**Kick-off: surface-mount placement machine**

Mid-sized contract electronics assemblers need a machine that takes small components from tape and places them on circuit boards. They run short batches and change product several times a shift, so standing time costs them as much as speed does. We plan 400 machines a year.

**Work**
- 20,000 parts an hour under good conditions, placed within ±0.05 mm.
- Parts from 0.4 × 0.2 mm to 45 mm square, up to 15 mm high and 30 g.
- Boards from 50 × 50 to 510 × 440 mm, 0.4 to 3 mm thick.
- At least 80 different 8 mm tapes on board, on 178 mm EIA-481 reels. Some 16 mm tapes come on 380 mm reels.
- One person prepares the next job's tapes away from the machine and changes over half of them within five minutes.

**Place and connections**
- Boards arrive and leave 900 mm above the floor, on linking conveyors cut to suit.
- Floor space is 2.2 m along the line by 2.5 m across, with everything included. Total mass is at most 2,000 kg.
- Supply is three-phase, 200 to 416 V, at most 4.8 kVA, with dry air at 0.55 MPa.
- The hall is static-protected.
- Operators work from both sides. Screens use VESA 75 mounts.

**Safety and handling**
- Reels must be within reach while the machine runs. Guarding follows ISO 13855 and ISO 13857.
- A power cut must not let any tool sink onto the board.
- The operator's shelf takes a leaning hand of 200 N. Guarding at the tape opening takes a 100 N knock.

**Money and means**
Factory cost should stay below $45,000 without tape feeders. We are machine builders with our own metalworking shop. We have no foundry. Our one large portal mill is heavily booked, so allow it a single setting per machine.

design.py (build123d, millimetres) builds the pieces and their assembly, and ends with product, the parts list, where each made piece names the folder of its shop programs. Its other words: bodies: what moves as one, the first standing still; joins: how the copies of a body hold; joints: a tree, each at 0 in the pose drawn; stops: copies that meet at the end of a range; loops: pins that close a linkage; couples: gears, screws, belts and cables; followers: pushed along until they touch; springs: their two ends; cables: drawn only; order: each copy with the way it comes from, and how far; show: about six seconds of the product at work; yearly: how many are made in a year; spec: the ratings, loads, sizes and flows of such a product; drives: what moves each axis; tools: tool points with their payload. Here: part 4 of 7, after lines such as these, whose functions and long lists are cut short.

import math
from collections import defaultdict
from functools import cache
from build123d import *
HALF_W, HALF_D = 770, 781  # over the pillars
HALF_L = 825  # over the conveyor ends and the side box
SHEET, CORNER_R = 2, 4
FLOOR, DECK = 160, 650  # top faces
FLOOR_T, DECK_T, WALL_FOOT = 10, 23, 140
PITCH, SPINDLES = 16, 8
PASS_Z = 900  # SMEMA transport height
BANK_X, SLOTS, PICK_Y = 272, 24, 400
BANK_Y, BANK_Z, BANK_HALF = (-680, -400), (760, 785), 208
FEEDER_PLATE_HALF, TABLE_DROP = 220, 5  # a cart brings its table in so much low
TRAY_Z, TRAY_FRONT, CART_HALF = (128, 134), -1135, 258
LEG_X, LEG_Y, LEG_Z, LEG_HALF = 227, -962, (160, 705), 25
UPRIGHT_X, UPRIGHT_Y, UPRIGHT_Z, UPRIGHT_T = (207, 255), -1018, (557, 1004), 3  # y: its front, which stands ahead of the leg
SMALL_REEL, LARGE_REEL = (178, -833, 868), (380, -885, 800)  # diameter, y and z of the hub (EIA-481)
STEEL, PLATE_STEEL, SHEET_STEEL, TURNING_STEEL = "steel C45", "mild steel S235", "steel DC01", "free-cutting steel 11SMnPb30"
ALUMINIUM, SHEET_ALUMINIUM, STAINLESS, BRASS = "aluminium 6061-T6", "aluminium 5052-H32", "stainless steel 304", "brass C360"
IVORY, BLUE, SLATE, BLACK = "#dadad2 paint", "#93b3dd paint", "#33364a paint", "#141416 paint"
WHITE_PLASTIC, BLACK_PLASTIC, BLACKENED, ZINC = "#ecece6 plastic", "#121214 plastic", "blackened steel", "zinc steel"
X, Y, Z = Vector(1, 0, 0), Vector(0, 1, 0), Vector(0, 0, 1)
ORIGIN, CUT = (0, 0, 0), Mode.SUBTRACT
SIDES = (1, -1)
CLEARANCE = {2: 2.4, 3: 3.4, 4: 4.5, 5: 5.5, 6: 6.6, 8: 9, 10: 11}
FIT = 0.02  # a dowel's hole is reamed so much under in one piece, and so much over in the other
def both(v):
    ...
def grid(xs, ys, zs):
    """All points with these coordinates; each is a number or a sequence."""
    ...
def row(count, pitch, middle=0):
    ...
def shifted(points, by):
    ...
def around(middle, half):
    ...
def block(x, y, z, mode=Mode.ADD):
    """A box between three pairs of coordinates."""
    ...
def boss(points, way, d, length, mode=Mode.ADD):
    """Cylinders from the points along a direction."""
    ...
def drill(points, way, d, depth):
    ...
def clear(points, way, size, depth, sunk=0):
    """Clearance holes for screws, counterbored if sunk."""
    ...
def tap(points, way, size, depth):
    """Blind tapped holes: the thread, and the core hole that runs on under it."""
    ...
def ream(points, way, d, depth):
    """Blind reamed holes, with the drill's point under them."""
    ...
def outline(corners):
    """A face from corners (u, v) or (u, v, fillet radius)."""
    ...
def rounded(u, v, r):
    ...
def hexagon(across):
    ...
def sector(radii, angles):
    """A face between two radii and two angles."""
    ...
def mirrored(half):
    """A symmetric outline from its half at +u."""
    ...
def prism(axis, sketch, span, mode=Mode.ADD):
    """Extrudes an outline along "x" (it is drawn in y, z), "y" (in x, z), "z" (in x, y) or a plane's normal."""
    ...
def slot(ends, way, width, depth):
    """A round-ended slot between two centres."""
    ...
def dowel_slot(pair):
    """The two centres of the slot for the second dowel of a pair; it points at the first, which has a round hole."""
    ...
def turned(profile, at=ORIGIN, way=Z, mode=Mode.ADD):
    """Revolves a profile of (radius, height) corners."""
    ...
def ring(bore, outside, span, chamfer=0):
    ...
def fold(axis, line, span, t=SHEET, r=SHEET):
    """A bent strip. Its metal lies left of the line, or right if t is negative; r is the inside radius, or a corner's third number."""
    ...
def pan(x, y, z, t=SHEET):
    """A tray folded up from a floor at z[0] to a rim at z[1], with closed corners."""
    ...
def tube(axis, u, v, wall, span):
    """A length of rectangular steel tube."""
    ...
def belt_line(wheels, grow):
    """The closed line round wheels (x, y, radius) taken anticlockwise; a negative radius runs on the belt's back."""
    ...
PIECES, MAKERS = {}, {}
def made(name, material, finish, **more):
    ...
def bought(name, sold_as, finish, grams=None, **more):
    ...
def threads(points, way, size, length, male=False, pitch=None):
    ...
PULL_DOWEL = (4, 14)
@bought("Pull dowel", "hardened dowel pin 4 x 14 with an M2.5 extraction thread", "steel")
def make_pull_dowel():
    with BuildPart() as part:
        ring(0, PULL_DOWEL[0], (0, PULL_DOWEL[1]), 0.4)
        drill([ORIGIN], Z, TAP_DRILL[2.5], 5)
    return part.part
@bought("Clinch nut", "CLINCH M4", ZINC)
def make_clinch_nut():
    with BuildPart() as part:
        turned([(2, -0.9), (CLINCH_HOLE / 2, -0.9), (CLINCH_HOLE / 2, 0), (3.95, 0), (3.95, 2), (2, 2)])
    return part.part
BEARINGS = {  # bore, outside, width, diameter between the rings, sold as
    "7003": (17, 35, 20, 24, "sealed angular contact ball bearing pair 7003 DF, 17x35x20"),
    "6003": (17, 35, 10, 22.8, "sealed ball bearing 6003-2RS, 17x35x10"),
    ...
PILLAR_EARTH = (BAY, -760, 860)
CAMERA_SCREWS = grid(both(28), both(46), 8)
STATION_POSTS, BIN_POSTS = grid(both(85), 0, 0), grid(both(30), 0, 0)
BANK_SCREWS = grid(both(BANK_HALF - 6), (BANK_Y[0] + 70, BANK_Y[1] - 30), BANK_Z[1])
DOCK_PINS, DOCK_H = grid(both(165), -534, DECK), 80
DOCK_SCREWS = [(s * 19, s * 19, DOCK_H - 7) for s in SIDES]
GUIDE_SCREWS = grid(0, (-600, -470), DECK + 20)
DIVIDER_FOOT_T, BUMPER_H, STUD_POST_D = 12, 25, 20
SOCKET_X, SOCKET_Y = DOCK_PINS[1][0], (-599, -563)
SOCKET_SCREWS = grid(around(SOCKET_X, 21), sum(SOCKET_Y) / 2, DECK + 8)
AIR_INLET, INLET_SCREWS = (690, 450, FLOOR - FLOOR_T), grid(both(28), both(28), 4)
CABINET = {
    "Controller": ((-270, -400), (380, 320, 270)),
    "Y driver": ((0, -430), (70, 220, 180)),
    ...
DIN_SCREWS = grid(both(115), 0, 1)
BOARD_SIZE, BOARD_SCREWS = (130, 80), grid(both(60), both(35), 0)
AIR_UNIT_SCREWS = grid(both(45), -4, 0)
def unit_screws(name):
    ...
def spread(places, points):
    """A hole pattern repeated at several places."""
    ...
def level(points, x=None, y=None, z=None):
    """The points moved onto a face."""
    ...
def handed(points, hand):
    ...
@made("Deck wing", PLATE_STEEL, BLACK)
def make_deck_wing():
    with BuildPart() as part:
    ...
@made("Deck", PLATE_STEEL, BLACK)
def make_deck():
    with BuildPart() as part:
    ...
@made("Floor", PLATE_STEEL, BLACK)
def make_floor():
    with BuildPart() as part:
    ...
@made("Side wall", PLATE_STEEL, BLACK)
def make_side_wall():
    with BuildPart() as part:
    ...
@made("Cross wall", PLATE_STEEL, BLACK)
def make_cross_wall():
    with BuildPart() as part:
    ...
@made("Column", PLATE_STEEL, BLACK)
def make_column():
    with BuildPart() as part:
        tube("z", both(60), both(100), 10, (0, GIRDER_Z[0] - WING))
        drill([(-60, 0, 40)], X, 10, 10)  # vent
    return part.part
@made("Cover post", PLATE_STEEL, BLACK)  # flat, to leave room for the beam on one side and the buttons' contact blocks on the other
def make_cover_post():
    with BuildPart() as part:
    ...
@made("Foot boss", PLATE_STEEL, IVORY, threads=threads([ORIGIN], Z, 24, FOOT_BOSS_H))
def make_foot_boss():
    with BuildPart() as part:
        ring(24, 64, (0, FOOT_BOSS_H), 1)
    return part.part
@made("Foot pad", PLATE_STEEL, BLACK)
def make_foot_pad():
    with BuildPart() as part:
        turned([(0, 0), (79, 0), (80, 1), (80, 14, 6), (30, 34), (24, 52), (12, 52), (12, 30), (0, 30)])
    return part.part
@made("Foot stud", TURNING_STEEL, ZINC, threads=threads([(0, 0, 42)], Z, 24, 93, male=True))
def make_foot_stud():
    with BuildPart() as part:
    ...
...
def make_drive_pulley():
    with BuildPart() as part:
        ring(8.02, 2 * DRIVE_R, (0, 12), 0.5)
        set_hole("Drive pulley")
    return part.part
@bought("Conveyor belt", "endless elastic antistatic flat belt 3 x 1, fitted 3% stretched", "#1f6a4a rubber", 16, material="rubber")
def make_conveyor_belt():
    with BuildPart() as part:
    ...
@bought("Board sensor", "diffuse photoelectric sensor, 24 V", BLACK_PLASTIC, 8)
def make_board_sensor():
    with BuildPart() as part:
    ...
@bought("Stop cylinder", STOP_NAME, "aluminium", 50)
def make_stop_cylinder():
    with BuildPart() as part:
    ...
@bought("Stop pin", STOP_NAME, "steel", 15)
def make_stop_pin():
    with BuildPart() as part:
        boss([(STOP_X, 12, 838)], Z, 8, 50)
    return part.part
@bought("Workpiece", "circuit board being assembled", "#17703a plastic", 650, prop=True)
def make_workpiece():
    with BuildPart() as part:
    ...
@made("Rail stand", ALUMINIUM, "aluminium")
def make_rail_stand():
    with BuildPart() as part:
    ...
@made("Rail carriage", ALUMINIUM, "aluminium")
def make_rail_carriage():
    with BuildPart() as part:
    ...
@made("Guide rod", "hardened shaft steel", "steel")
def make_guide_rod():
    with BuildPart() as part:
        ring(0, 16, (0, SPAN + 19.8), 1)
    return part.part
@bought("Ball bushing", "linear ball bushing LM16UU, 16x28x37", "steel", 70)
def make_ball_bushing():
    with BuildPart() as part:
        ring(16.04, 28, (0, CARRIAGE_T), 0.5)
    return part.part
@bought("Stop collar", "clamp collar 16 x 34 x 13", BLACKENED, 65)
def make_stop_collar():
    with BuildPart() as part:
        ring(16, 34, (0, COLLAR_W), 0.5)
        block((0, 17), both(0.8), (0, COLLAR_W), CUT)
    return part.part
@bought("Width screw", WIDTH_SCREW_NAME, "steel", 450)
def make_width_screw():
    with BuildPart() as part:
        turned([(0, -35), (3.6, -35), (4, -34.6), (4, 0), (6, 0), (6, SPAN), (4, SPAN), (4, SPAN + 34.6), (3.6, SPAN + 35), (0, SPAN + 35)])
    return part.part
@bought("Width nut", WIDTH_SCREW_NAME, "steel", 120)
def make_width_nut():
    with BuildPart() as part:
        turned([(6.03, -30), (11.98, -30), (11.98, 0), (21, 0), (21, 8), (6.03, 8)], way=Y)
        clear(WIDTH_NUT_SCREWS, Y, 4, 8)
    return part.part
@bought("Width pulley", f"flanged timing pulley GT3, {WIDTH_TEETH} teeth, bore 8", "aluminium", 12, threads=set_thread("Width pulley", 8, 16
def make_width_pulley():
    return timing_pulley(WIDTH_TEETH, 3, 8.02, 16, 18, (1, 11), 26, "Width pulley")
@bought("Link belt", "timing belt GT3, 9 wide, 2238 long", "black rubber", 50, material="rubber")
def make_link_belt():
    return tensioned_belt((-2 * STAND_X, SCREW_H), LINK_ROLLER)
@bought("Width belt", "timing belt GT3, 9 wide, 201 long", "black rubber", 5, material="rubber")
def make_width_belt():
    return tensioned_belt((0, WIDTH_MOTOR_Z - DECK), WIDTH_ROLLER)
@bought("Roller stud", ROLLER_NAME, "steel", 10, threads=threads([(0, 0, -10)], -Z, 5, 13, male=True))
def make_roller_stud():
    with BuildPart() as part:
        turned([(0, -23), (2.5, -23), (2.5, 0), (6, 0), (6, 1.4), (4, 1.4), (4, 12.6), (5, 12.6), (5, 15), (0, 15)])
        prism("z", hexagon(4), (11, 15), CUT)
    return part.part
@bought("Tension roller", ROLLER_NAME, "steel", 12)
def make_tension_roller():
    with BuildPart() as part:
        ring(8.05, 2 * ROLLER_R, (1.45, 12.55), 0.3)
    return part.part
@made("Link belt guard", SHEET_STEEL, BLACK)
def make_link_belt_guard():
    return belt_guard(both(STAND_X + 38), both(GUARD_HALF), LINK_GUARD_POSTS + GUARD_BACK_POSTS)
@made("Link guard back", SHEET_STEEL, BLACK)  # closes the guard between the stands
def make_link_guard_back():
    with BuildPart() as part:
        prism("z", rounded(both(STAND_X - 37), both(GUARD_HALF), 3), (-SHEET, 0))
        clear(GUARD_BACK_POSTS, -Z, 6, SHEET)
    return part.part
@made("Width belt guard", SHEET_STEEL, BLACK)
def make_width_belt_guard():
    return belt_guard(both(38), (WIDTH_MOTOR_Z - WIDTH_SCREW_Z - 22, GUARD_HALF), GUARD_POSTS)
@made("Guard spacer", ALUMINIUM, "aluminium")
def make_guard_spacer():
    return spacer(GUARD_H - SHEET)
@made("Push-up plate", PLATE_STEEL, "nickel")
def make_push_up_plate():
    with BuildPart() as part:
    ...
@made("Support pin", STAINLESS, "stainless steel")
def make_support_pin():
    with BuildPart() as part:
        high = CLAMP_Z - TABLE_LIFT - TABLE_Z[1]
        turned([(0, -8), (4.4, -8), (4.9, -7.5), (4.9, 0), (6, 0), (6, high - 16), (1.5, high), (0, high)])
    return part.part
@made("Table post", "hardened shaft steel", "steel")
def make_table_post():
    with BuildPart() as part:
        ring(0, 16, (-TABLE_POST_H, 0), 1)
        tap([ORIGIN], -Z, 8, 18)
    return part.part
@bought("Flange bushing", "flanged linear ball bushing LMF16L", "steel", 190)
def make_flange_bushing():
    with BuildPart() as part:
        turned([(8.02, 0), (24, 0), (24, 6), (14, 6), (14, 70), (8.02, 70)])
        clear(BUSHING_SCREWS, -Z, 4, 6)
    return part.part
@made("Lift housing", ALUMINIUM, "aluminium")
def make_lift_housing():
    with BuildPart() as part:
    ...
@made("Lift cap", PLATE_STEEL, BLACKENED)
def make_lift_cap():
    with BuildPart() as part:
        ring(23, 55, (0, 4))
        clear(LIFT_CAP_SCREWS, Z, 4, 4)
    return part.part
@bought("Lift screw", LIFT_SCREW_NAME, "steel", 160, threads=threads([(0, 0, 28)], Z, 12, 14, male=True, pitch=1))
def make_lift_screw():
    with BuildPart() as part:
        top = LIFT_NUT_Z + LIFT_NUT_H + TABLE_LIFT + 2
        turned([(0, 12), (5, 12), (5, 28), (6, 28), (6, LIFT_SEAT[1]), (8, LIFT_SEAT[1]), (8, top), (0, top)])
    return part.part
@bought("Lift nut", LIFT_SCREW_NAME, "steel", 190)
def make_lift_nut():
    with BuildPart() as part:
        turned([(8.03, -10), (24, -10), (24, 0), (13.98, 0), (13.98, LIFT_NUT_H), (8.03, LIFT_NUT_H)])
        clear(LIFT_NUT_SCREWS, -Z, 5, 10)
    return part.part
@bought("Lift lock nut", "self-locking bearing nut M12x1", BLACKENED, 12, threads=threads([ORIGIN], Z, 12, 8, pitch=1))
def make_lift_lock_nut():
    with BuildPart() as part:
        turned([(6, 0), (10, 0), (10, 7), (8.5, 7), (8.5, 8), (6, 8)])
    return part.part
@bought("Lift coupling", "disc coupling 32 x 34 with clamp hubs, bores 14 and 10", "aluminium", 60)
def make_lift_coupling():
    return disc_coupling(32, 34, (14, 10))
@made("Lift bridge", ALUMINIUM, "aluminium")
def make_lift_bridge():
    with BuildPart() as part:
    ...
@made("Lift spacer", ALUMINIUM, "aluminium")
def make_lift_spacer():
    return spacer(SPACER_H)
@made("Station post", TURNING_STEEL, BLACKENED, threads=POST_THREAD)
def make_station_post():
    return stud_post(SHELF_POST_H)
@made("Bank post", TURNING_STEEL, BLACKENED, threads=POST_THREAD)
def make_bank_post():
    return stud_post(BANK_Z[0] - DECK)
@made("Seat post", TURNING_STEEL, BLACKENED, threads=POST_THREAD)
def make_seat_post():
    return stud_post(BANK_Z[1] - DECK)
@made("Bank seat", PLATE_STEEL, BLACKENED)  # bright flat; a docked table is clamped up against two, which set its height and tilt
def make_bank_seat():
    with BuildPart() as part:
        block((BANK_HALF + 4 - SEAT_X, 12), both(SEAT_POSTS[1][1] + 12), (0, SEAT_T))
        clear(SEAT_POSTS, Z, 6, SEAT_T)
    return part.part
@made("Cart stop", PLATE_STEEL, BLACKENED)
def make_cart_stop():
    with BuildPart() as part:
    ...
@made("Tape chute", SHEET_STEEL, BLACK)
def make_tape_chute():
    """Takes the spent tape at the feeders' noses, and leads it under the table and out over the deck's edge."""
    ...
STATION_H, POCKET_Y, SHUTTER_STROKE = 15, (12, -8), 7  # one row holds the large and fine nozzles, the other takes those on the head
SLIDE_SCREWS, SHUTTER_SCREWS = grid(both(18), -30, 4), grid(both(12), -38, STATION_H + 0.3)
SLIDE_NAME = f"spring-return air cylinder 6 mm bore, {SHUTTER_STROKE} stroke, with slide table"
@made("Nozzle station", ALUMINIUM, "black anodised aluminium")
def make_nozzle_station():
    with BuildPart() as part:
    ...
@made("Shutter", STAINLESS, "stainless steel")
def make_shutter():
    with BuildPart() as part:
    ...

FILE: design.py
@bought("Shutter slide", SLIDE_NAME, "aluminium", 35)
def make_shutter_slide():
    with BuildPart() as part:
        block(both(28), (-46, -30), (0, 8))
        prism("x", [(-41, 8), (-35, 8), (-33.5, 10), (-42.5, 10)], both(28))
        clear(SLIDE_SCREWS, -Y, 3, 16)
    return part.part


@bought("Shutter table", SLIDE_NAME, "steel", 20, threads=threads(SHUTTER_SCREWS, -Z, 3, 5))
def make_shutter_table():
    with BuildPart() as part:
        block(both(20), (-46, -30.5), (8.03, STATION_H + 0.3))
        prism("x", [(-41.05, 8), (-34.95, 8), (-33.42, 10.03), (-42.58, 10.03)], both(20), CUT)
        drill(SHUTTER_SCREWS, -Z, 3, 5)
    return part.part


@made("Reject bin", STAINLESS, "stainless steel")
def make_reject_bin():
    with BuildPart() as part:
        pan(both(70), both(32), (0, 22))
        clear(BIN_POSTS, Z, 6, SHEET)
    return part.part


@bought("Part camera", "upward part camera with three-level LED dome light, 24 V 20 W", BLACK, 2400)
def make_part_camera():
    with BuildPart() as part:
        block(both(38), both(55), (0, 8))
        block(both(28), both(28), (8, 170))
        turned([(0, 170), (28, 170), (40, 190), (40, 245), (36, 245), (15, 205), (0, 205)])
        clear(CAMERA_SCREWS, -Z, 6, 8)
    return part.part


# Two lift a 40 kg table off its cart and clamp it to the seats with 900 N to spare; their locks hold it there when the air is dumped.
DOCK_STROKE, DOCK_LIFT = 35, 30  # the table meets its seats before the piston meets its cover
DOCK_NAME = f"compact air cylinder 40 mm bore, {DOCK_STROKE} stroke, with spring-applied rod lock, end switch and locating pin"


@bought("Dock cylinder", DOCK_NAME, "aluminium", 620)
def make_dock_cylinder():
    with BuildPart() as part:
        prism("z", rounded(both(26), both(26), 5), (0, DOCK_H))
        drill([(0, 0, DOCK_H)], -Z, 16.05, DOCK_H - 15)
        clear(level(DOCK_SCREWS, z=DOCK_H), -Z, 6, DOCK_H, sunk=DOCK_H - DOCK_SCREWS[0][2])
    return part.part


@bought("Dock pin", DOCK_NAME, "steel", 130)
def make_dock_pin():
    with BuildPart() as part:
        seat = BANK_Z[0] - DECK
        turned([(0, 15 + DOCK_LIFT), (8, 15 + DOCK_LIFT), (8, seat), (5.97, seat), (5.97, seat + 9), (3.5, seat + 15), (0, seat + 15)])
    return part.part


@made("Cart guide", ALUMINIUM, BLACK)
def make_cart_guide():
    with BuildPart() as part:
        nose = HALF_D - 1615
        prism("z", mirrored([(4, nose), (10, nose + 30), (10, -450)]), (DECK, DECK + 60))
        clear(level(GUIDE_SCREWS, z=DECK + 60), -Z, 8, 60, sunk=40)
    return part.part


# ================================================================ feeder carts, drawn from the floor, with x from the middle of their bank and y from the machine's
LEG_IN, LEG_OUT = around(LEG_X, LEG_HALF)
LEG_FRONT, LEG_BACK = around(LEG_Y, LEG_HALF)
# Under the tray, two runners reach in beneath the machine; each hides a rigid caster between its flange and its skid.
RUNNER_X, RUNNER_Y, RUNNER_T, RUNNER_FOOT = (62, 240), (-1030, -420), 4, 66
RUNNER_Z, SKID_X, SKID_FOOT, TONGUE_HALF = TRAY_Z[0] - RUNNER_T, 182, 35, 115
CASTERS = grid(both(180), -1088, TRAY_Z[0])
RIGID_CASTERS = grid(both(122), -480, RUNNER_Z)  # ahead of the loaded table's weight
WHEEL_R = 50
CASTER_SCREWS, CASTER_WHEEL, RIGID_WHEEL = grid(both(30), both(26), -4), (0, -28, WHEEL_R - TRAY_Z[0]), (0, 0, WHEEL_R - RUNNER_Z)
GUSSET_SCREWS, UPRIGHT_SCREWS = grid(CART_HALF, LEG_Y, (245, 444)), grid(UPRIGHT_X[1], LEG_Y, (571, 686))
JACK_RANGE, RIVET_NUT_D = 10, 11
LEG_CAP_T, ARM_END = 12, -838
BAR_X, BAR_Z = (BANK_HALF - 12, BANK_HALF), (700, BANK_Z[0] - TABLE_DROP)
BAR_SCREWS = grid(sum(BAR_X) / 2, row(3, 34, -886), BAR_Z[1])
BUMPER = (sum(BAR_X) / 2, BANK_Y[1], 715)
ARM_X = (LEG_OUT - 12, LEG_OUT - 6)
CROSSBAR_Y, CROSSBAR_Z = -966, (212, 515)

HANDLE_Z, HANDLE_GAP, HANDLE_OUT, HANDLE_D, HANDLE_R = 934, 112, 38, 12, 18
APRON_SCREWS, BANK_GUARD_SCREWS = grid(both(112), -663, BANK_Z[0]), grid(both(BANK_HALF), BANK_Y[0], BANK_Z[1] - 7)
SLOT_X, FEEDER_PORT_Y = row(SLOTS, PITCH), -630
# A feeder slides home on two level pins, in the nose rail and in the plate's edge; its lever's jaw then grips that edge from below.
FEEDER_PIN_D, NOSE_PIN_Z, TAIL_PIN_Z, JAW_Z, JAW_REACH = 5, BANK_Z[1] + 12, BANK_Z[1] - 7, BANK_Z[0] + 10, 8
NOSE_RAIL_T, NOSE_RAIL_Z = 10, (BANK_Z[0] + 5, BANK_Z[1] + 20)
NOSE_SCREWS, NOSE_DOWELS = (grid(xs, BANK_Y[1], BANK_Z[0] + 14) for xs in (row(4, 120), both(140)))
TABLE_SLEEVES, TABLE_SLEEVE = grid(both(sum(BAR_X) / 2), (-655, -470), BAR_Z[1]), (10, BANK_Z[1] - BANK_Z[0] + 2 * TABLE_DROP)  # the table floats on them
DOCK_SLOT = grid(around(DOCK_PINS[0][0], 2), DOCK_PINS[0][1], BANK_Z[0])  # one pin finds a hole, the other this slot
FEEDER_VALVE_Z, PLUG_Z = (BANK_Z[0] - 34, BANK_Z[0]), (727, 745)
FEEDER_VALVE_SCREWS = grid(row(3, 160), around(FEEDER_PORT_Y, 15), FEEDER_VALVE_Z[0])
SCREEN_SCREWS = grid(row(3, 200), BANK_Y[0], 850)


@made("Cart tray", PLATE_STEEL, IVORY)
def make_cart_tray():
    with BuildPart() as part:
        edge, back, (x, y, _) = CART_HALF + 4, LEG_BACK + 5, RIGID_CASTERS[1]
        ear = [(TONGUE_HALF, y - 45, 10), (x + 45, y - 45, 5), (x + 45, y + 45, 5)]  # over a rigid caster
        plate = [(edge, TRAY_FRONT, 8), (edge, back, 5)]
        right, left = [*plate, (SKID_X, back, 15), (TONGUE_HALF, -750, 15), *ear], [*plate, (TONGUE_HALF, back, 15), *ear]
        prism("z", right + handed(left[::-1], -1), TRAY_Z)
        drill(level(spread(CASTERS + RIGID_CASTERS, CASTER_SCREWS), z=TRAY_Z[0]), Z, 6, 6)
    return part.part


RUNNER_PAINT = "#2e2c26 paint"


def cart_runner(hand):
    with BuildPart() as part:
        (inner, outer), (nose, _) = RUNNER_X, RUNNER_Y
        fold("y", handed([(inner, RUNNER_FOOT), (inner, TRAY_Z[0]), (outer, TRAY_Z[0])], hand), RUNNER_Y, -hand * RUNNER_T, RUNNER_T)
        prism("x", [(nose, RUNNER_Z - 20), (nose, RUNNER_FOOT), (nose + 40, RUNNER_FOOT)], (hand * inner, hand * (inner + RUNNER_T)), CUT)
        clear(level(handed(shifted(CASTER_SCREWS, RIGID_CASTERS[1]), hand), z=RUNNER_Z), Z, 6, RUNNER_T)
    return part.part


@made("Right cart runner", PLATE_STEEL, RUNNER_PAINT)
def make_right_cart_runner():
    return cart_runner(1)


@made("Left cart runner", PLATE_STEEL, RUNNER_PAINT)
def make_left_cart_runner():
    return cart_runner(-1)


@made("Cart skid", PLATE_STEEL, RUNNER_PAINT)
def make_cart_skid():
    with BuildPart() as part:
        nose, tail = RUNNER_Y[0] + 8, RUNNER_Y[1] - 8  # the front wheels swivel under its raked nose
        prism("x", [(nose, RUNNER_Z), (nose + 65, SKID_FOOT, 3), (tail - 20, SKID_FOOT, 3), (tail, RUNNER_Z)], both(3))
    return part.part


@made("Cart gusset", PLATE_STEEL, IVORY)
def make_cart_gusset():
    with BuildPart() as part:
        prism("x", [(TRAY_FRONT + 6, TRAY_Z[1]), (LEG_BACK, TRAY_Z[1]), (LEG_BACK, 484, 4), (LEG_FRONT + 4, 484, 4)], (0, 6))
        for _, y, z in GUSSET_SCREWS:  # slots, so that the jack screw can set the table's height
            prism("x", rounded(around(y, CLEARANCE[8] / 2), around(z, JACK_RANGE + 4), CLEARANCE[8] / 2), (0, 6), CUT)
    return part.part


@made("Cart leg", PLATE_STEEL, IVORY)
def make_cart_leg():
    with BuildPart() as part:
        tube("z", both(LEG_HALF), both(LEG_HALF), 3, LEG_Z)
        drill(level(GUSSET_SCREWS + UPRIGHT_SCREWS, x=LEG_HALF, y=0), -X, RIVET_NUT_D, 3)
    return part.part


def cart_upright(hand):
    """A shallow channel that laps in front of the leg; its outer flange runs on along the leg's side and is screwed to it."""
    with BuildPart() as part:
        (inner, outer), top = UPRIGHT_X, UPRIGHT_Z[1]
        fold("z", handed([(inner, LEG_FRONT - 1), (inner, UPRIGHT_Y), (outer, UPRIGHT_Y), (outer, LEG_BACK)], hand), UPRIGHT_Z, hand * UPRIGHT_T, UPRIGHT_T)
        prism("x", [(LEG_BACK, top - 50), (LEG_BACK, top), (LEG_BACK - 30, top)], (hand * LEG_OUT, hand * outer), CUT)
        clear(handed(UPRIGHT_SCREWS, hand), -X * hand, 8, UPRIGHT_T)
    return part.part


@made("Right cart upright", PLATE_STEEL, IVORY)
def make_right_cart_upright():
    return cart_upright(1)


@made("Left cart upright", PLATE_STEEL, IVORY)
def make_left_cart_upright():
    return cart_upright(-1)


@bought("Rivet nut", "knurled flush blind rivet nut M8", ZINC, 5, threads=threads([ORIGIN], -Z, 8, 17))
def make_rivet_nut():
    with BuildPart() as part:
        ring(8, RIVET_NUT_D, (-17, 0))
    return part.part


@made("Leg cap", PLATE_STEEL, IVORY)
def make_leg_cap():
    """Closes the leg, runs back over the arm and carries the table bar; on the left it lies the other way up."""
    with BuildPart() as part:
        inner = BAR_X[0] - 3
        prism("z", [(LEG_IN, LEG_FRONT, 6), (LEG_OUT, LEG_FRONT, 6), (LEG_OUT, ARM_END, 6), (inner, ARM_END, 6), (inner, LEG_BACK, 6), (LEG_IN, LEG_BACK - 12, 6)], both(LEG_CAP_T / 2))
        drill(level(BAR_SCREWS, z=LEG_CAP_T / 2), -Z, 6, LEG_CAP_T)
    return part.part


@made("Cart crossbar", PLATE_STEEL, IVORY)
def make_cart_crossbar():
    with BuildPart() as part:
        tube("x", both(15), both(15), 3, both(LEG_IN))
        drill([(0, 0, -15)], Z, 8, 3)  # vent
    return part.part


@made("Jack bar", PLATE_STEEL, IVORY)
def make_jack_bar():
    with BuildPart() as part:
        block(both(LEG_IN), both(15), both(15))
        drill([(0, 0, -15)], Z, 12, 30)
        drill(grid(both(178), -15, 0), Y, 5, 30)
    return part.part


@made("Jack boss", PLATE_STEEL, IVORY)
def make_jack_boss():
    with BuildPart() as part:
        block(both(20), both(12.5), (-25, -15))
        drill([(0, 0, -25)], Z, 12, 10)
    return part.part


@bought("Jack screw", "levelling screw M12 x 125 with star foot", BLACKENED, 190, threads=threads([(0, 0, 26)], Z, 12, 99, male=True))
def make_jack_screw():
    with BuildPart() as part:
        turned([(0, 0), (22, 0), (22, 8), (10, 14), (10, 26), (6, 26), (6, 124), (5, 125), (0, 125)])
        with PolarLocations(24, 5):
            Cylinder(9, 8, align=(Align.CENTER, Align.CENTER, Align.MIN))
    return part.part


@made("Cart handle", PLATE_STEEL, IVORY)
def make_cart_handle():
    with BuildPart() as part:
        with BuildLine():
            z = HANDLE_GAP / 2
            FilletPolyline((0, 0, -z), (0, -HANDLE_OUT, -z), (0, -HANDLE_OUT, z), (0, 0, z), radius=HANDLE_R)
        with BuildSketch(Plane((0, 0, -z), z_dir=-Y)):
            Circle(HANDLE_D / 2)
        sweep()
    return part.part


@made("Cart arm", PLATE_STEEL, IVORY)
def make_cart_arm():
    with BuildPart() as part:
        top, tip = LEG_Z[1], ARM_END - 6
        prism("x", [(LEG_BACK, top - 115), (LEG_BACK + 6, top - 115, 2), (tip, top - 6, 2), (tip, top), (LEG_BACK, top)], (0, 6))
    return part.part


@made("Table bar", PLATE_STEEL, BLACK)
def make_table_bar():
    with BuildPart() as part:
        (low, high), seat, step = BAR_Z, LEG_Z[1] + LEG_CAP_T, ARM_END + 8
        prism("x", [(LEG_BACK, seat), (step, seat, 6), (step + 20, low, 6), (BANK_Y[1], low, 4), (BANK_Y[1], high), (LEG_BACK, high, 4)], both(6))
        clear(level(BAR_SCREWS, x=0), -Z, 6, high - seat)
        tap(level(TABLE_SLEEVES[:2], x=0), -Z, 6, 15)
        tap(level([BUMPER], x=0), -Y, 4, 12)
    return part.part


@made("Table sleeve", TURNING_STEEL, BLACKENED)
def make_table_sleeve():
    with BuildPart() as part:
        d, length = TABLE_SLEEVE
        turned([(CLEARANCE[6] / 2, 0), (d / 2 - 0.3, 0), (d / 2, 0.3), (d / 2, length), (8, length), (8, length + 3), (CLEARANCE[6] / 2, length + 3)])
    return part.part


@bought("Bumper", "urethane rubber bumper 16 x 25, 90 Shore A, with an M4 stud", "black rubber", 9, threads=threads([ORIGIN], -Z, 4, 10, male=True))  # two stop a cart from 0.5 m/s in 6 mm
def make_bumper():
    with BuildPart() as part:
        turned([(0, -10), (2, -10), (2, 0), (8, 0), (8, BUMPER_H, 1), (0, BUMPER_H)])
    return part.part


@made("Feeder plate", ALUMINIUM, "black anodised aluminium")
def make_feeder_plate():
    with BuildPart() as part:
        low, high = BANK_Z
        block(both(FEEDER_PLATE_HALF), BANK_Y, BANK_Z)
        block(both(FEEDER_PLATE_HALF), (BANK_Y[0], BANK_Y[0] + JAW_REACH + 1), (low, JAW_Z), CUT)
        ream(grid(SLOT_X, BANK_Y[0], TAIL_PIN_Z), Y, FEEDER_PIN_D, 10)
        drill(level(DOCK_PINS[1:], z=low), Z, 12, 17)
        slot(DOCK_SLOT, Z, 12, 17)
        clear(BANK_SCREWS, -Z, 6, high - low)
        drill(level(TABLE_SLEEVES, z=low), Z, TABLE_SLEEVE[0] + 1.5, high - low)
        drill(grid(SLOT_X, FEEDER_PORT_Y, high), -Z, 3, high - low)  # air to each feeder
        tap(APRON_SCREWS + level(FEEDER_VALVE_SCREWS, z=low), Z, 4, 8)
        tap(BANK_GUARD_SCREWS, Y, 4, 8)
        tap(NOSE_SCREWS, -Y, 5, 13)
        ream(NOSE_DOWELS, -Y, PULL_DOWEL[0] - FIT, PULL_DOWEL[1] / 2 + 1.5)
    return part.part


@made("Nose rail", ALUMINIUM, "black anodised aluminium")
def make_nose_rail():
    with BuildPart() as part:
        face = BANK_Y[1] + NOSE_RAIL_T
        block(both(SLOT_X[-1] + PITCH / 2), (BANK_Y[1], face), NOSE_RAIL_Z)
        drill(grid(SLOT_X, face, NOSE_PIN_Z), -Y, FEEDER_PIN_D, NOSE_RAIL_T)
        drill(NOSE_DOWELS[:1], Y, PULL_DOWEL[0] + FIT, NOSE_RAIL_T)
        slot(dowel_slot(NOSE_DOWELS), Y, PULL_DOWEL[0] + FIT, NOSE_RAIL_T)
        clear(level(NOSE_SCREWS, y=face), -Y, 5, NOSE_RAIL_T, sunk=5)
    return part.part


@bought("Feeder valves", "block of 24 solenoid valves with face seals, 24 V 1 W each, RS-485, with a blind-mate plug", "#d9d9d4 plastic", 1100)
def make_feeder_valves():
    with BuildPart() as part:
        face = FEEDER_PORT_Y + 22
        block(both(190), around(FEEDER_PORT_Y, 22), FEEDER_VALVE_Z)
        block(around(SOCKET_X, 10), (face, SOCKET_Y[0] + 10), PLUG_Z)
        drill(grid(SLOT_X, FEEDER_PORT_Y, FEEDER_VALVE_Z[1]), -Z, 3, 6)
        clear(FEEDER_VALVE_SCREWS, Z, 4, FEEDER_VALVE_Z[1] - FEEDER_VALVE_Z[0])
    return part.part


@bought("Bank socket", "floating blind-mate socket on a foot: self-sealing air, 24 V, RS-485 and two loop contacts", BLACK_PLASTIC, 380)  # its insert rises with the table
def make_bank_socket():
    with BuildPart() as part:
        block(around(SOCKET_X, 27), SOCKET_Y, (DECK, SOCKET_SCREWS[0][2]))
        block(around(SOCKET_X, 14), SOCKET_Y, (DECK, PLUG_Z[1] + 3))
        block(around(SOCKET_X, 11.5), (SOCKET_Y[0], SOCKET_Y[0] + 20), (PLUG_Z[0] - 2 * TABLE_DROP, PLUG_Z[1] + 0.5), CUT)
        clear(SOCKET_SCREWS, -Z, 6, 8)
    return part.part


@made("Bank guard", SHEET_STEEL, BLACK)  # closes an empty rear bank
def make_bank_guard():
    with BuildPart() as part:
        fold("x", [(BANK_Y[0], DECK + 6), (BANK_Y[0], PASS_Z - 15), (BANK_Y[0] + 60, PASS_Z - 15)], both(BANK_X - 8))
        clear(BANK_GUARD_SCREWS + SCREEN_SCREWS, -Y, 4, SHEET)
    return part.part


@made("Bank screen", "acrylic", "clear")  # closes the gap up to the bay guard
def make_bank_screen():
    with BuildPart() as part:
        prism("y", rounded(both(BANK_X - 8), (825, BAY_GUARD_Z[0] - 3), 6), (BANK_Y[0] - SHEET - SCREEN_T, BANK_Y[0] - SHEET))
        clear(SCREEN_SCREWS, -Y, 4, SHEET + SCREEN_T)
    return part.part


@made("Cart apron", SHEET_STEEL, BLACK)  # keeps hands out, and turns the spent tape down onto the tray
def make_cart_apron():
    with BuildPart() as part:
        fold("x", [(-654, BANK_Z[0]), (-682, BANK_Z[0]), (-682, DECK + 2)], both(BAR_X[0] - 2))
        clear(APRON_SCREWS, -Z, 4, SHEET)
    return part.part


CASTER_NAME = "swivel caster 100 mm with brake"


@bought("Caster fork", CASTER_NAME, "zinc steel", 480)
def make_caster_fork():
    with BuildPart() as part:
        _, y, z = CASTER_WHEEL
        prism("z", rounded(both(38), both(34), 6), (-4, 0))
        turned([(0, -4), (24, -4), (24, -18, 3), (0, -18)])
        for s in SIDES:
            prism("x", [(-16, -14), (16, -14), (14, -50, 20), (y + 6, z - 12, 8), (y - 14, z - 8, 8)], (s * 16, s * 19))
        boss([(-23, y, z)], X, 10, 46)
        block((19, 22), (y - 26, y + 14), (z - 6, z + 6))  # brake pedal
        block((22, 44), (y - 26, y - 10), (z + 3, z + 6))
        clear(CASTER_SCREWS, Z, 6, 4)
    return part.part


def caster_wheel():
    with BuildPart() as part:
        turned([(5.05, -15.8), (12, -15.8), (14, -9), (30, -9), (33, -14), (WHEEL_R, -14, 9), (WHEEL_R, 14, 9), (33, 14), (30, 9), (14, 9), (12, 15.8), (5.05, 15.8)], way=X)
    return part.part


@bought("Caster wheel", CASTER_NAME, "black rubber", 320)
def make_caster_wheel():
    return caster_wheel()


RIGID_CASTER_NAME = "rigid caster 100 mm"


@bought("Rigid fork", RIGID_CASTER_NAME, "zinc steel", 330)
def make_rigid_fork():
    with BuildPart() as part:
        z = RIGID_WHEEL[2]
        prism("z", rounded(both(38), both(34), 6), (-4, 0))
        for s in SIDES:
            prism("x", mirrored([(11, z - 12, 8), (30, -4)]), (s * 16, s * 19))
        boss([(-23, 0, z)], X, 10, 46)
        clear(CASTER_SCREWS, Z, 6, 4)
    return part.part


@bought("Rigid wheel", RIGID_CASTER_NAME, "black rubber", 320)
def make_rigid_wheel():
    return caster_wheel()


# ---------------------------------------------------------------- tape feeders and reels; x from the middle of the slot
# A cylinder's pawl steps the index wheel, whose teeth draw the tape under the guide; a belt from the wheel winds the peeled cover tape on the spool.
NARROW, WIDE = (7.5, 8, SMALL_REEL), (13, 16, LARGE_REEL)  # half width, tape width, reel
SMALL_FEEDER, LARGE_FEEDER = (f"air-driven tape feeder for {tape} mm tape, with index cylinder and detent lever clamp" for _, tape, _ in (NARROW, WIDE))
FEEDER_NOSE, FEEDER_TAIL, TAPE_BED = 12 - PICK_Y, BANK_Y[0] - 8, PASS_Z - 1
INDEX_TEETH, INDEX_R, RATCHET_R, SPOOL_R = 50, 32, 20, 35  # teeth at the 4 mm pitch of EIA-481
INDEX_AT, SPOOL_AT, LEVER_AT = (0, -425, TAPE_BED - INDEX_R), (0, -628, 945), (0, -684.5, 850)
TAKE_UP_R = (12, 7)  # pulleys of wheel and spool; the belt slips once the cover tape is taut
RECESS, AXLE_D, LEVER_W, LEVER_SWING, LEVER_JAW = 3.5, 6, 8, 5, 5  # belt and lever lie in a recess of the right face
GUIDE_Y, GUIDE_T, GUIDE_FOOT = (-465, 6 - PICK_Y), 0.5, TAPE_BED - 6
CYLINDER_Y, CYLINDER_Z, CYLINDER_D = (-560, -490), 842, 10
REEL_ARM_T, REEL_ARM_Y, REEL_ARM_Z = 1.5, -655, (825, 893)
KEEPER_T, KEEPER_STUD = 1.4, 7


def axle(at, start, half):
    """A headed pin from a pocket's floor to the feeder's right face."""
    turned([(0, start), (AXLE_D / 2, start), (AXLE_D / 2, half - 0.95), (AXLE_D / 2 + 1.5, half - 0.95), (AXLE_D / 2 + 1.5, half), (0, half)], at, X)


def feeder_pins():
    boss([(0, BANK_Y[1] - 1, NOSE_PIN_Z), (0, BANK_Y[0] - 1, TAIL_PIN_Z)], Y, FEEDER_PIN_D - 0.04, JAW_REACH + 1)


def take_up_wheels():
    return [(*at[1:], r) for at, r in zip((INDEX_AT, SPOOL_AT), TAKE_UP_R)]


def feeder(half, tape, _):
    with BuildPart() as part:
        seat, (tail, toe), chin, floor = BANK_Z[1], BANK_Y, NOSE_RAIL_Z[1] + 2, half - RECESS
        (_, spool_y, spool_z), (_, lever_y, lever_z) = SPOOL_AT, LEVER_AT
        prism("x", [(toe, seat), (toe, chin), (FEEDER_NOSE, chin), (FEEDER_NOSE, TAPE_BED, 12), (FEEDER_TAIL, TAPE_BED, 5), (FEEDER_TAIL, JAW_Z + 3), (tail - 0.5, JAW_Z + 3), (tail - 0.5, seat)], both(half))
        feeder_pins()
        for y, z in (((-645, -575), (815, 880)), ((-560, -420), (797, 822)), ((-560, -480), (856, 868))):  # windows
            prism("x", rounded(y, z, 5), both(half), CUT)
        prism("x", [(spool_y - 30, TAPE_BED), (spool_y + 40, TAPE_BED), (spool_y + 8, spool_z + 10, 8), (spool_y - 8, spool_z + 10, 8)], (-half, 2 - half))  # the spool's lug
        prism("x", Face(belt_line(take_up_wheels(), 3)), (floor, half), CUT)
        drill(level([INDEX_AT], x=half), -X, 2 * INDEX_R + 4, half + tape / 2 + PIVOT_PLAY)
        block((half - CYLINDER_D - 0.5, half), (CYLINDER_Y[0], INDEX_AT[1]), around(CYLINDER_Z, CYLINDER_D / 2), CUT)
        stem = outline(rounded((-20, LEVER_W / 2), both(90), 0))
        for swing in (0, -LEVER_SWING):  # the recess's wall stops the lever both ways
            prism("x", Pos(lever_y, lever_z) * stem.rotate(Axis.Z, swing), (floor, half), CUT)
        drill(level([LEVER_AT], x=half), -X, 15, RECESS)
        block((-half, REEL_ARM_T - half), (FEEDER_TAIL, REEL_ARM_Y), (REEL_ARM_Z[0], TAPE_BED), CUT)
        for s in SIDES:
            block((s * (half - GUIDE_T), s * half), GUIDE_Y, (GUIDE_FOOT, TAPE_BED), CUT)
        for at, start in ((INDEX_AT, -half), (SPOOL_AT, -half), (LEVER_AT, 0)):
            axle(at, start, half)
        drill([(0, FEEDER_PORT_Y, seat)], Z, 3, 6)  # air inlet, with its own face seal
    return part.part


def tape_guide(half, *_):
    with BuildPart() as part:
        fold("y", mirrored([(half, GUIDE_FOOT), (half, PASS_Z + GUIDE_T)]), GUIDE_Y, GUIDE_T, GUIDE_T)
        block(both(half - 3), around(-PICK_Y, 3), (TAPE_BED, PASS_Z + 1), CUT)  # pick window
        block(both(half - 3), around(-PICK_Y - 10, 0.5), (TAPE_BED, PASS_Z + 1), CUT)  # the cover tape peels through this slit
    return part.part


def index_wheel(half, tape, _):
    """Sprocket, ratchet and pulley."""
    with BuildPart() as part:
        bore, back, shoulder = AXLE_D / 2 + PIVOT_PLAY / 2, -tape / 2, half - RECESS
        turned([(bore, back), (INDEX_R, back), (INDEX_R, back + 1), (RATCHET_R, back + 1), (RATCHET_R, shoulder), (TAKE_UP_R[0], shoulder), (TAKE_UP_R[0], half - 1), (bore, half - 1)], way=X)
        with Locations(*[Rot(X=k * 360 / INDEX_TEETH) * Pos(back + 0.5, 0, INDEX_R) for k in range(INDEX_TEETH)]):
            Box(1, 1, 1.6)
    return part.part


def spool(half, *_):
    with BuildPart() as part:
        bore, left, right, core = AXLE_D / 2 + PIVOT_PLAY / 2, 2 + PIVOT_PLAY - half, half - RECESS, 20
        turned([(bore, left), (SPOOL_R, left), (SPOOL_R, left + 1), (core, left + 1), (core, right - 1), (SPOOL_R, right - 1), (SPOOL_R, right), (TAKE_UP_R[1], right), (TAKE_UP_R[1], half - 1), (bore, half - 1)], way=X)
        for angle in (30, 150, 270):
            prism("x", sector((core + 3, SPOOL_R - 4), around(angle, 35)), both(half), CUT)
    return part.part


def take_up_belt(half, *_):
    with BuildPart() as part:
        prism("x", Face(belt_line(take_up_wheels(), 1), [belt_line(take_up_wheels(), 0)]), (half - RECESS + 0.3, half - 1.2))
    return part.part


def index_cylinder(half, *_):
    with BuildPart() as part:
        (back, front), x, tip = CYLINDER_Y, half - CYLINDER_D / 2 - 0.5, INDEX_AT[1] - 6
        for y in ((back, back + 8), (front - 8, front)):
            block(around(x, CYLINDER_D / 2), y, around(CYLINDER_Z, CYLINDER_D / 2))
        boss([(x, back, CYLINDER_Z)], Y, CYLINDER_D - 0.6, front - back)
        boss([(x, front, CYLINDER_Z)], Y, 3, tip - 18 - front)
        prism("x", [(tip - 20, CYLINDER_Z - 3), (tip - 4, CYLINDER_Z - 3), (tip, CYLINDER_Z + 5), (tip - 20, CYLINDER_Z + 3)], around(x, 1.8))
    return part.part


def reel_arm(half, _, reel):
    with BuildPart() as part:
        (d, hub_y, hub_z), (low, high), tail, face = reel, REEL_ARM_Z, FEEDER_TAIL, (-half, REEL_ARM_T - half)
        top = hub_z + d / 2 + 4
        prism("x", [(REEL_ARM_Y, low), (REEL_ARM_Y, high), (tail, high), (hub_y - 18, hub_z + 18, 10), (hub_y - 18, hub_z - 18, 10), (tail, low)], face)
        prism("x", [(tail - 14, low + 12, 5), (tail - 14, high - 18, 5), (hub_y + 28, hub_z + 4, 5)], face, CUT)
        prism("x", [(tail, high - 2), (tail + 12, high - 2), (hub_y + 70, top + 5), (hub_y - 15, top + 5), (hub_y - 15, top), (hub_y + 68, top)], face)  # tape lead
        boss([(-half, hub_y - 12, top + 2.5)], X, 3, 2 * half - 1)
        boss([(-half, hub_y, hub_z)], X, 12.8, 2 * half - KEEPER_T)  # for the 13 bore of EIA-481
        drill([(half - KEEPER_T, hub_y, hub_z)], -X, 5, KEEPER_STUD + 2)
    return part.part


def feeder_lever(half, *_):
    """Its jaw grips under the feeder plate's edge; lifting the handle swings it clear."""
    with BuildPart() as part:
        (back, front), face, grip = around(LEVER_AT[1], LEVER_W / 2), (half - RECESS + PIVOT_PLAY, half - 1), JAW_Z + 0.02
        jaw = [(back, JAW_Z - 7, 3), (BANK_Y[0] + LEVER_JAW, JAW_Z - 7), (BANK_Y[0] + LEVER_JAW, JAW_Z - 1), (BANK_Y[0] + LEVER_JAW - 2, grip), (front, grip)]
        prism("x", [*jaw, (front, 940, 10), (-716, 971), (-722, 956), (back, 925, 10)], face)
        prism("x", [(-712, 947), (-735, 968, 6), (-790, 984, 3), (-790, 994, 3), (-728, 982, 8), (-703, 960)], (-4, half - 1))  # handle
        boss(level([LEVER_AT], x=face[0]), X, 14, face[1] - face[0])
        drill([LEVER_AT], X, AXLE_D + PIVOT_PLAY, half)
    return part.part


@bought("Reel keeper", "flat knurled thumb screw M5 x 7, head 18", BLACKENED, 4, threads=threads([ORIGIN], -Z, 5, KEEPER_STUD, male=True))
def make_reel_keeper():
    with BuildPart() as part:
        turned([(0, -KEEPER_STUD), (2.5, -KEEPER_STUD), (2.5, 0), (9, 0), (9, KEEPER_T), (0, KEEPER_T)])
    return part.part


def keeper_thread(half, _, reel):
    return threads([(half - KEEPER_T, *reel[1:])], -X, 5, KEEPER_STUD + 2)


@bought("Feeder", SMALL_FEEDER, "#232326 paint", 800)
def make_feeder():
    return feeder(*NARROW)


@bought("Wide feeder", LARGE_FEEDER, "#232326 paint", 1300)
def make_wide_feeder():
    return feeder(*WIDE)


@bought("Tape guide", SMALL_FEEDER, "stainless steel", 8)
def make_tape_guide():
    return tape_guide(*NARROW)


@bought("Wide tape guide", LARGE_FEEDER, "stainless steel", 11)
def make_wide_tape_guide():
    return tape_guide(*WIDE)


@bought("Index wheel", SMALL_FEEDER, "steel", 90)
def make_index_wheel():
    return index_wheel(*NARROW)


@bought("Wide index wheel", LARGE_FEEDER, "steel", 130)
def make_wide_index_wheel():
    return index_wheel(*WIDE)


@bought("Spool", SMALL_FEEDER, "#4a4c52 plastic", 22)
def make_spool():
    return spool(*NARROW)


@bought("Wide spool", LARGE_FEEDER, "#4a4c52 plastic", 36)
def make_wide_spool():
    return spool(*WIDE)


@bought("Take-up belt", SMALL_FEEDER, "#b8641c rubber", 2, material="rubber")
def make_take_up_belt():
    return take_up_belt(*NARROW)


@bought("Wide take-up belt", LARGE_FEEDER, "#b8641c rubber", 2, material="rubber")
def make_wide_take_up_belt():
    return take_up_belt(*WIDE)


@bought("Index cylinder", SMALL_FEEDER, "brass", 45)
def make_index_cylinder():
    return index_cylinder(*NARROW)


@bought("Wide index cylinder", LARGE_FEEDER, "brass", 45)
def make_wide_index_cylinder():
    return index_cylinder(*WIDE)


@bought("Reel arm", SMALL_FEEDER, BLACKENED, 110, threads=keeper_thread(*NARROW))
def make_reel_arm():
    return reel_arm(*NARROW)


@bought("Wide reel arm", LARGE_FEEDER, BLACKENED, 130, threads=keeper_thread(*WIDE))
def make_wide_reel_arm():
    return reel_arm(*WIDE)


@cache
def narrow_lever():
    return feeder_lever(*NARROW)

for colour, finish in (("Blue", "#1c1c70 plastic"), ("Green", "#0f5a34 plastic")):
    PIECES[f"{colour} lever"] = {"bought": SMALL_FEEDER, "finish": finish, "grams": 50}


@bought("Black lever", LARGE_FEEDER, BLACK_PLASTIC, 55)
def make_black_lever():
    return feeder_lever(*WIDE)


@bought("Dummy feeder", "dummy feeder that closes an unused slot, with clip", BLACK_PLASTIC, 350)
def make_dummy_feeder():
    with BuildPart() as part:
        seat, (tail, toe), chin, grip, jaw = BANK_Z[1], BANK_Y, NOSE_RAIL_Z[1] + 2, JAW_Z + 0.02, BANK_Y[0] + JAW_REACH
        clip = [(FEEDER_TAIL, JAW_Z - 7), (jaw, JAW_Z - 7), (jaw, grip), (tail - 0.5, grip), (tail - 0.5, seat)]
        prism("x", [(toe, seat), (toe, chin), (-620, chin, 20), (-650, FILLER_Z[2], 6), (FEEDER_TAIL, FILLER_Z[2], 6), *clip], both(7))
        feeder_pins()
    return part.part


def reel(d, half, pack, flange):
    r = d / 2
    turned([(6.5, -half), (r, -half), (r, flange - half), (pack, flange - half), (pack, half - flange), (r, half - flange), (r, half), (6.5, half)], way=X)


@cache
def small_reel():
    with BuildPart() as part:
        reel(SMALL_REEL[0], 5.9, 83, 1.7)
    return part.part


for colour, finish in (("White", "#ecece8 plastic"), ("Cream", "#e9e2b8 plastic")):
    PIECES[f"{colour} reel"] = {"bought": "component reel 178 x 8, EIA-481", "finish": finish, "grams": 130, "prop": True}
LARGE_REEL_NAME = "component reel 380 x 16, EIA-481"


@bought("Large reel", LARGE_REEL_NAME, "#e6e6e4 plastic", 300, prop=True)
def make_large_reel():
    with BuildPart() as part:
        reel(LARGE_REEL[0], 11.3, 30, 3)
        for k in range(3):
            a = math.radians(60 + 120 * k)
            window = [(38, -14), (92, -38), (100, 0), (92, 38), (38, 14)]
            prism("x", [(u * math.cos(a) - v * math.sin(a), u * math.sin(a) + v * math.cos(a), 5) for u, v in window], both(12), CUT)
        prism("x", [(-30, -32), (-112, -128), (-117, -123), (-35, -27)], both(12), CUT)  # gauge slot
    return part.part


@bought("Large tape", LARGE_REEL_NAME, "#9a9aa2 plastic", 500, prop=True)
def make_large_tape():
    with BuildPart() as part:
        turned([(30, -8.3), (180, -8.3), (180, 8.3), (30, 8.3)], way=X)
    return part.part


# ================================================================ electrics and air
@cache
def cabinet_unit(name):
    """A cased unit on two foot flanges, with cooling slots on top and its sockets at the front."""
    width, depth, height = CABINET[name][1]
    with BuildPart() as part:
        x, y = width / 2, depth / 2 - 18
        block(both(x), both(depth / 2), (0, 3))
        if name == "Transformer":
            block(both(x), both(35), (3, height))
            for middle in row(3, 105):
                prism("z", rounded(around(middle, 48), both(y - 15), 30), (45, height - 45))
        else:
            block(both(x), both(y), (3, height))
            with Locations(*grid(0, row(7, y / 5), height)):
                Box(width - 24, 5, 6, mode=CUT)
            with Locations(*grid(row(max(width // 45, 1), 40, 22 * (width < 150)), -y, (0.35 * height, 0.7 * height))):
                Box(18, 8, 0.22 * height, mode=CUT)
        clear(unit_screws(name), -Z, 5, 3)
    return part.part


for unit_name, sold_as, finish, grams in (
    ("Controller", "industrial PC rack with motion and vision cards, three camera ports, Ethernet, RS-232C and RS-485, 200 V 350 W", "#b9bcc0 paint", 24000),
    ("Y driver", "servo driver 1 kW, 200 V, 7 A rated, 21 A peak, safe stop input (SS1), dynamic brake", "#d5d6d8 plastic", 1800),
    ("X driver", "servo driver 750 W, 200 V, 5 A rated, 15 A peak, safe stop input (SS1), dynamic brake", "#d5d6d8 plastic", 1600),
    ("Multi-axis driver", "servo driver rack, four axes at 200 V and ten at 48 V, 5 A peak each, safe stop input (SS1), one brake output", "#b9bcc0 paint", 7500),
    ("Transformer", "three-phase transformer 4.8 kVA, 200 to 416 V in, 200 V out", "#4a4038 paint", 58000),
    ("Power supply", "switching power supply 24 V 10 A and 12 V 5 A", "aluminium", 2200),
    ("Dump valve", "two-channel safety exhaust valve with soft start, 24 V 3 W", "#c8281e plastic", 900),
    ("Valve island", "valve island, four solenoid valves, 24 V 1 W, and four open supply ports", "#d9d9d4 plastic", 700),
):
    PIECES[unit_name] = {"bought": sold_as, "finish": finish, "grams": grams}


@bought("DIN rail", "top-hat rail 35 x 7.5, 300 long, EN 60715", ZINC, 100)
def make_din_rail():
    with BuildPart() as part:
        prism("x", mirrored([(13.5, 0), (13.5, 6.5), (17.5, 6.5), (17.5, 7.5), (12.5, 7.5), (12.5, 1)]), both(150))
        clear(DIN_SCREWS, -Z, 5, 1)
    return part.part


@cache
def rail_module(height, width):
    """A unit that snaps onto the top-hat rail."""
    with BuildPart() as part:
        prism("x", mirrored([(17.55, 7.5), (17.55, 6.45), (17, 6.45), (18.5, 3), (20, 3), (20, 9), (40, 9), (40, height - 25), (24, height - 25), (24, height)]), both(width / 2))
    return part.part


RAIL_MODULES = {  # height, width, sold as
    "Breaker": (70, 54, "circuit breaker, three poles, D 20 A"),
    "Load breaker": (70, 54, "circuit breaker, three poles, C 16 A"),
    "Contactor": (85, 45, "contactor, three poles, 25 A, 24 V coil"),
    "Safety relay": (110, 45, "two-channel safety relay with eight input pairs, instant and delayed outputs, 24 V"),
    "Terminal block": (55, 130, "distribution terminals for 24 V, 0 V and RS-485, sixteen ways, fused"),
    "Earth terminals": (50, 90, "protective earth terminals, ten ways, 4 mm2"),
}
ON_THE_RAILS = [("Terminal block", -60), ("Earth terminals", 70)], list(zip(("Breaker", "Load breaker", "Contactor", "Contactor", "Safety relay"), row(5, 56)))
for unit_name, (*_, sold_as) in RAIL_MODULES.items():
    PIECES[unit_name] = {"bought": sold_as, "finish": "#e0c020 plastic" if "relay" in unit_name else "#c9cacc plastic", "material": "PA6", "grams": 330}


@bought("Mains inlet", "mains terminal box, three-phase and earth, 416 V 32 A, with an M32 cable gland", "#8a8c90 plastic", 180)
def make_mains_inlet():
    with BuildPart() as part:
        prism("z", rounded(both(36), both(36), 6), (0, 4))
        turned([(9, -45), (20, -45, 6), (20, -14), (24.5, -14), (24.5, 0), (20, 4), (20, 36), (0, 36), (0, 0), (9, 0)])
        clear(INLET_SCREWS, -Z, 5, 4)
    return part.part


AIR_UNION_H = 24


@bought("Air union", "bulkhead push-in union M14 for 8 mm tube", "brass", 25, threads=threads([ORIGIN], -Z, 14, FLOOR_T, male=True))
def make_air_union():
    with BuildPart() as part:
        turned([(4, -AIR_UNION_H), (5.8, -AIR_UNION_H), (5.8, -FLOOR_T), (7, -FLOOR_T), (7, 0), (8.5, 0), (8.5, 12), (4, 12), (4, -4), (3, -4), (3, -8), (4, -8)])
    return part.part


@bought("Earth lug", "ring terminal M5 for 4 mm2", "brass")
def make_earth_lug():
    with BuildPart() as part:
        prism("z", rounded(both(5), (-5, 18), 4), (0, 1))
        boss([(0, 9, 3.5)], Y, 6, 9)
        clear([ORIGIN], Z, 5, 1)
    return part.part


TOOTHED_T = 0.6


@bought("Toothed washer", "toothed lock washer DIN 6798 A 5.3", ZINC)
def make_toothed_washer():
    with BuildPart() as part:
        ring(5.3, 10, (0, TOOTHED_T))
    return part.part


@bought("Air unit", "shut-off valve, 20 um filter and regulator with gauge, 0.55 MPa", "#b4b4b0 paint", 900)
def make_air_unit():
    with BuildPart() as part:
        block(both(56), (-4, 0), both(14))
        block(both(30), (-120, -4), (-10, 70))
        boss([(0, -80, -10)], -Z, 44, 100)
        boss([(0, -80, 70)], Z, 36, 40)
        boss([(0, -120, 42)], -Y, 50, 22)
        clear(AIR_UNIT_SCREWS, Y, 5, 4)
    return part.part


BOARD_T, STANDOFF_H = 1.6, 10


@cache
def circuit_board():
    with BuildPart() as part:
        prism("z", rounded(both(BOARD_SIZE[0] / 2), both(BOARD_SIZE[1] / 2), 2), (0, BOARD_T))
        drill(BOARD_SCREWS, Z, 3.2, BOARD_T)
    return part.part


@made("Head board", "FR4", "green")
def make_head_board():
    return circuit_board()


@made("Base board", "FR4", "green")
def make_base_board():
    return circuit_board()


@bought("Stand-off", "hexagon stand-off M3 x 10, male and female", "brass", 2, threads=threads([ORIGIN], -Z, 3, 6, male=True) + threads([(0, 0, STANDOFF_H)], -Z, 3, 7))
def make_stand_off():
    with BuildPart() as part:
        prism("z", hexagon(5.5), (0, STANDOFF_H))
        boss([ORIGIN], -Z, 3, 6)
        drill([(0, 0, STANDOFF_H)], -Z, 3, 7)
    return part.part


# ================================================================ putting it together
PLACES, BODIES = defaultdict(list), defaultdict(list, frame=[])
ORDER, JOINS, JOINTS, COUPLES, FOLLOWERS, LOOPS, DRIVES, SPRINGS, TOOLS, STOPS = ([] for _ in range(10))
RAIL_LUG = Plane(RAIL_EARTH, x_dir=-X, z_dir=-Y).location  # both hang tail down
PILLAR_LUG = Plane(Vector(PILLAR_EARTH) + X * SHEET, x_dir=-Y, z_dir=X).location
# Screws on the gantry, the head and the conveyor are set with medium thread locker, which also seals those in the spindles' vacuum way.
BOARD_GONE = 2 * HALF_L + 20
AROUND = (Location(), Rot(Z=180))  # the covers are the same at the front and at the rear


def numbers(vector):
    return [round(v, 4) + 0 for v in vector]


def along(point, way):
    """The place of a round piece whose z points this way."""
    return Plane(point, z_dir=way).location


class Bench:
    """Places copies in a frame, on a body, and keeps the order in which they go on."""

    def __init__(self, frame=Location(), body="frame", steps=ORDER):
        self.frame, self.body, self.steps = frame, body, steps

    def at(self, place=Location(), body=None):
        return Bench(self.frame * place, body or self.body, self.steps)

    def aside(self, place=Location(), body=None):
        """A bench for a group that is built first and then fitted as one."""
        return Bench(self.frame * place, body or self.body, [])

    def point(self, p=ORIGIN):
        return numbers((self.frame * Pos(Vector(p))).position)

    def way(self, v):
        return numbers((self.frame * Pos(v)).position - self.frame.position)

    def copy(self, name, place=ORIGIN, body=None):
        PLACES[name].append(self.frame * (place if isinstance(place, Location) else Pos(Vector(place))))
        BODIES[body or self.body].append(f"{name}-{len(PLACES[name])}")
        return BODIES[body or self.body][-1]

    def step(self, copies, way=Z, travel=150, **how):
        if "path" in how:
            how["path"] = [self.way(move) for move in how["path"]]
        elif self.steps and "in_place" not in how:
            how.update({"from": self.way(way), "travel": travel})
        self.steps.append({"put": list(copies), **how})
        return copies

    def put(self, name, place=ORIGIN, way=Z, travel=150, body=None, **how):
        return self.step([self.copy(name, place, body)], way, travel, **how)[0]

    def each(self, name, places, way=Z, travel=150, body=None, **how):
        return self.step([self.copy(name, place, body) for place in places], way, travel, **how)

    def fit(self, group, name, way=Z, travel=300, **how):
        name = f"{name} {sum(step.get('group', '').rpartition(' ')[0] == name for step in ORDER) + 1}"
        ORDER.append({"group": name, "steps": group.steps})
        self.step([f"@{name}"], way, travel, **how)

    def screw(self, size, length, points, out, button=False, black=False, **how):
        """Screws whose heads bear at the points and face `out`."""
        name = f"{'Black' if black else 'Button' if button else 'Cap'} screw M{size}x{length}"
        PIECES[name] = {"bought": f"{'ISO7380' if button or black else 'ISO4762'} M{size}x{length}", "finish": ZINC if button else BLACKENED}
        return self.each(name, [along(p, out) for p in points], out, length + 4, **how)

    def wheel(self, name, place, seat, body, way=Z):
        """A pulley or pinion, and its set screw, whose tip bears at this radius."""
        copy, (size, length, z) = self.put(name, place, way, 40, body), SET_SCREWS[name]
        PIECES[f"Set screw M{size}x{length}"] = {"bought": f"ISO4026 M{size}x{length}", "finish": BLACKENED}
        self.at(place, body).put(f"Set screw M{size}x{length}", along((seat + length, 0, z), X), X, 20)
        return copy

    def nuts(self, size, points, out, travel=12, **how):
        PIECES[f"Nut M{size}"] = {"bought": f"ISO4032 M{size}", "finish": ZINC}
        return self.each(f"Nut M{size}", [along(p, out) for p in points], out, travel, **how)

    def dowels(self, size, points, out, tight):
        """Dowels whose outer ends lie at the points, pressed into the copy `tight`."""
        name = "Pull dowel" if size == PULL_DOWEL else "Dowel {}x{}".format(*size)
        PIECES.setdefault(name, {"bought": "ISO2338 {}x{}".format(*size), "finish": "steel"})
        pins = self.each(name, [along(p, -out) for p in points], out, size[1] + 4)
        join("press", tight, *pins)
        return pins

    def clinch(self, sheet, points, out):
        join("press", sheet, *self.each("Clinch nut", [along(p, out) for p in points], out, 6))

    def earth(self, place, **how):
        """A lug on a toothed washer that bites through the finish; returns the bench on top of the lug."""
        seat = self.at(place)
        seat.put("Toothed washer", travel=10, **how)
        seat.put("Earth lug", (0, 0, TOOTHED_T), travel=10, **how)
        return seat.at(Pos(0, 0, TOOTHED_T + 1))

    def bearing(self, number, place, shaft_body, way, travel=40):
        for name in ("inner", "outer"):
            PIECES[f"Bearing {number} {name}"] = {"bought": BEARINGS[number][4], "finish": "steel"}
        return self.step([self.copy(f"Bearing {number} inner", place, shaft_body), self.copy(f"Bearing {number} outer", place)], way, travel)

    def motor(self, name, place, shaft_body, length, wheel=None, coupling=None, **how):
        """A servo, with the wheel or coupling (name, place) that is set on its shaft first, and its screws."""
        seat, frame = self.at(place), MOTORS[name][0]
        group = seat.aside() if wheel or coupling else seat
        copies = group.step([group.copy(name), group.copy(f"{name} shaft", body=shaft_body)], -Z, 60)
        if wheel or coupling:
            copies = [*copies, group.wheel(*wheel, MOTORS[name][2] / 2 - SHAFT_FLAT, shaft_body) if wheel else group.put(*coupling, Z, 30, shaft_body)]
            seat.fit(group, name, -Z, 50, **how)
        seat.screw(MOTOR_BOLT[frame], length, level(MOTOR_SCREWS[frame], z=-MOTOR_FLANGE[frame]), -Z, **(how or {"path": [-Z * (MOTORS[name][1] + length)]}))
        return copies

    def joint(self, name, kind, at, axis, moves=None, **more):
        JOINTS.append({"name": name, "type": kind, "on": self.body, "moves": moves or name, "at": self.point(at), "axis": self.way(axis), **more})


def join(how, first, *others):
    JOINS.extend([first, other, how] for other in others)


def drive(joint, motor, rated, peak, speed, **more):
    DRIVES.append({"joint": joint, "by": list(motor[:2]), "rated": round(rated, 2), "peak": round(peak, 2), "speed": speed, **more})


def screw_force(torque, lead):
    """Newtons from N m through a ball screw of 90% efficiency."""
    return 0.9 * math.tau * torque * 1000 / lead
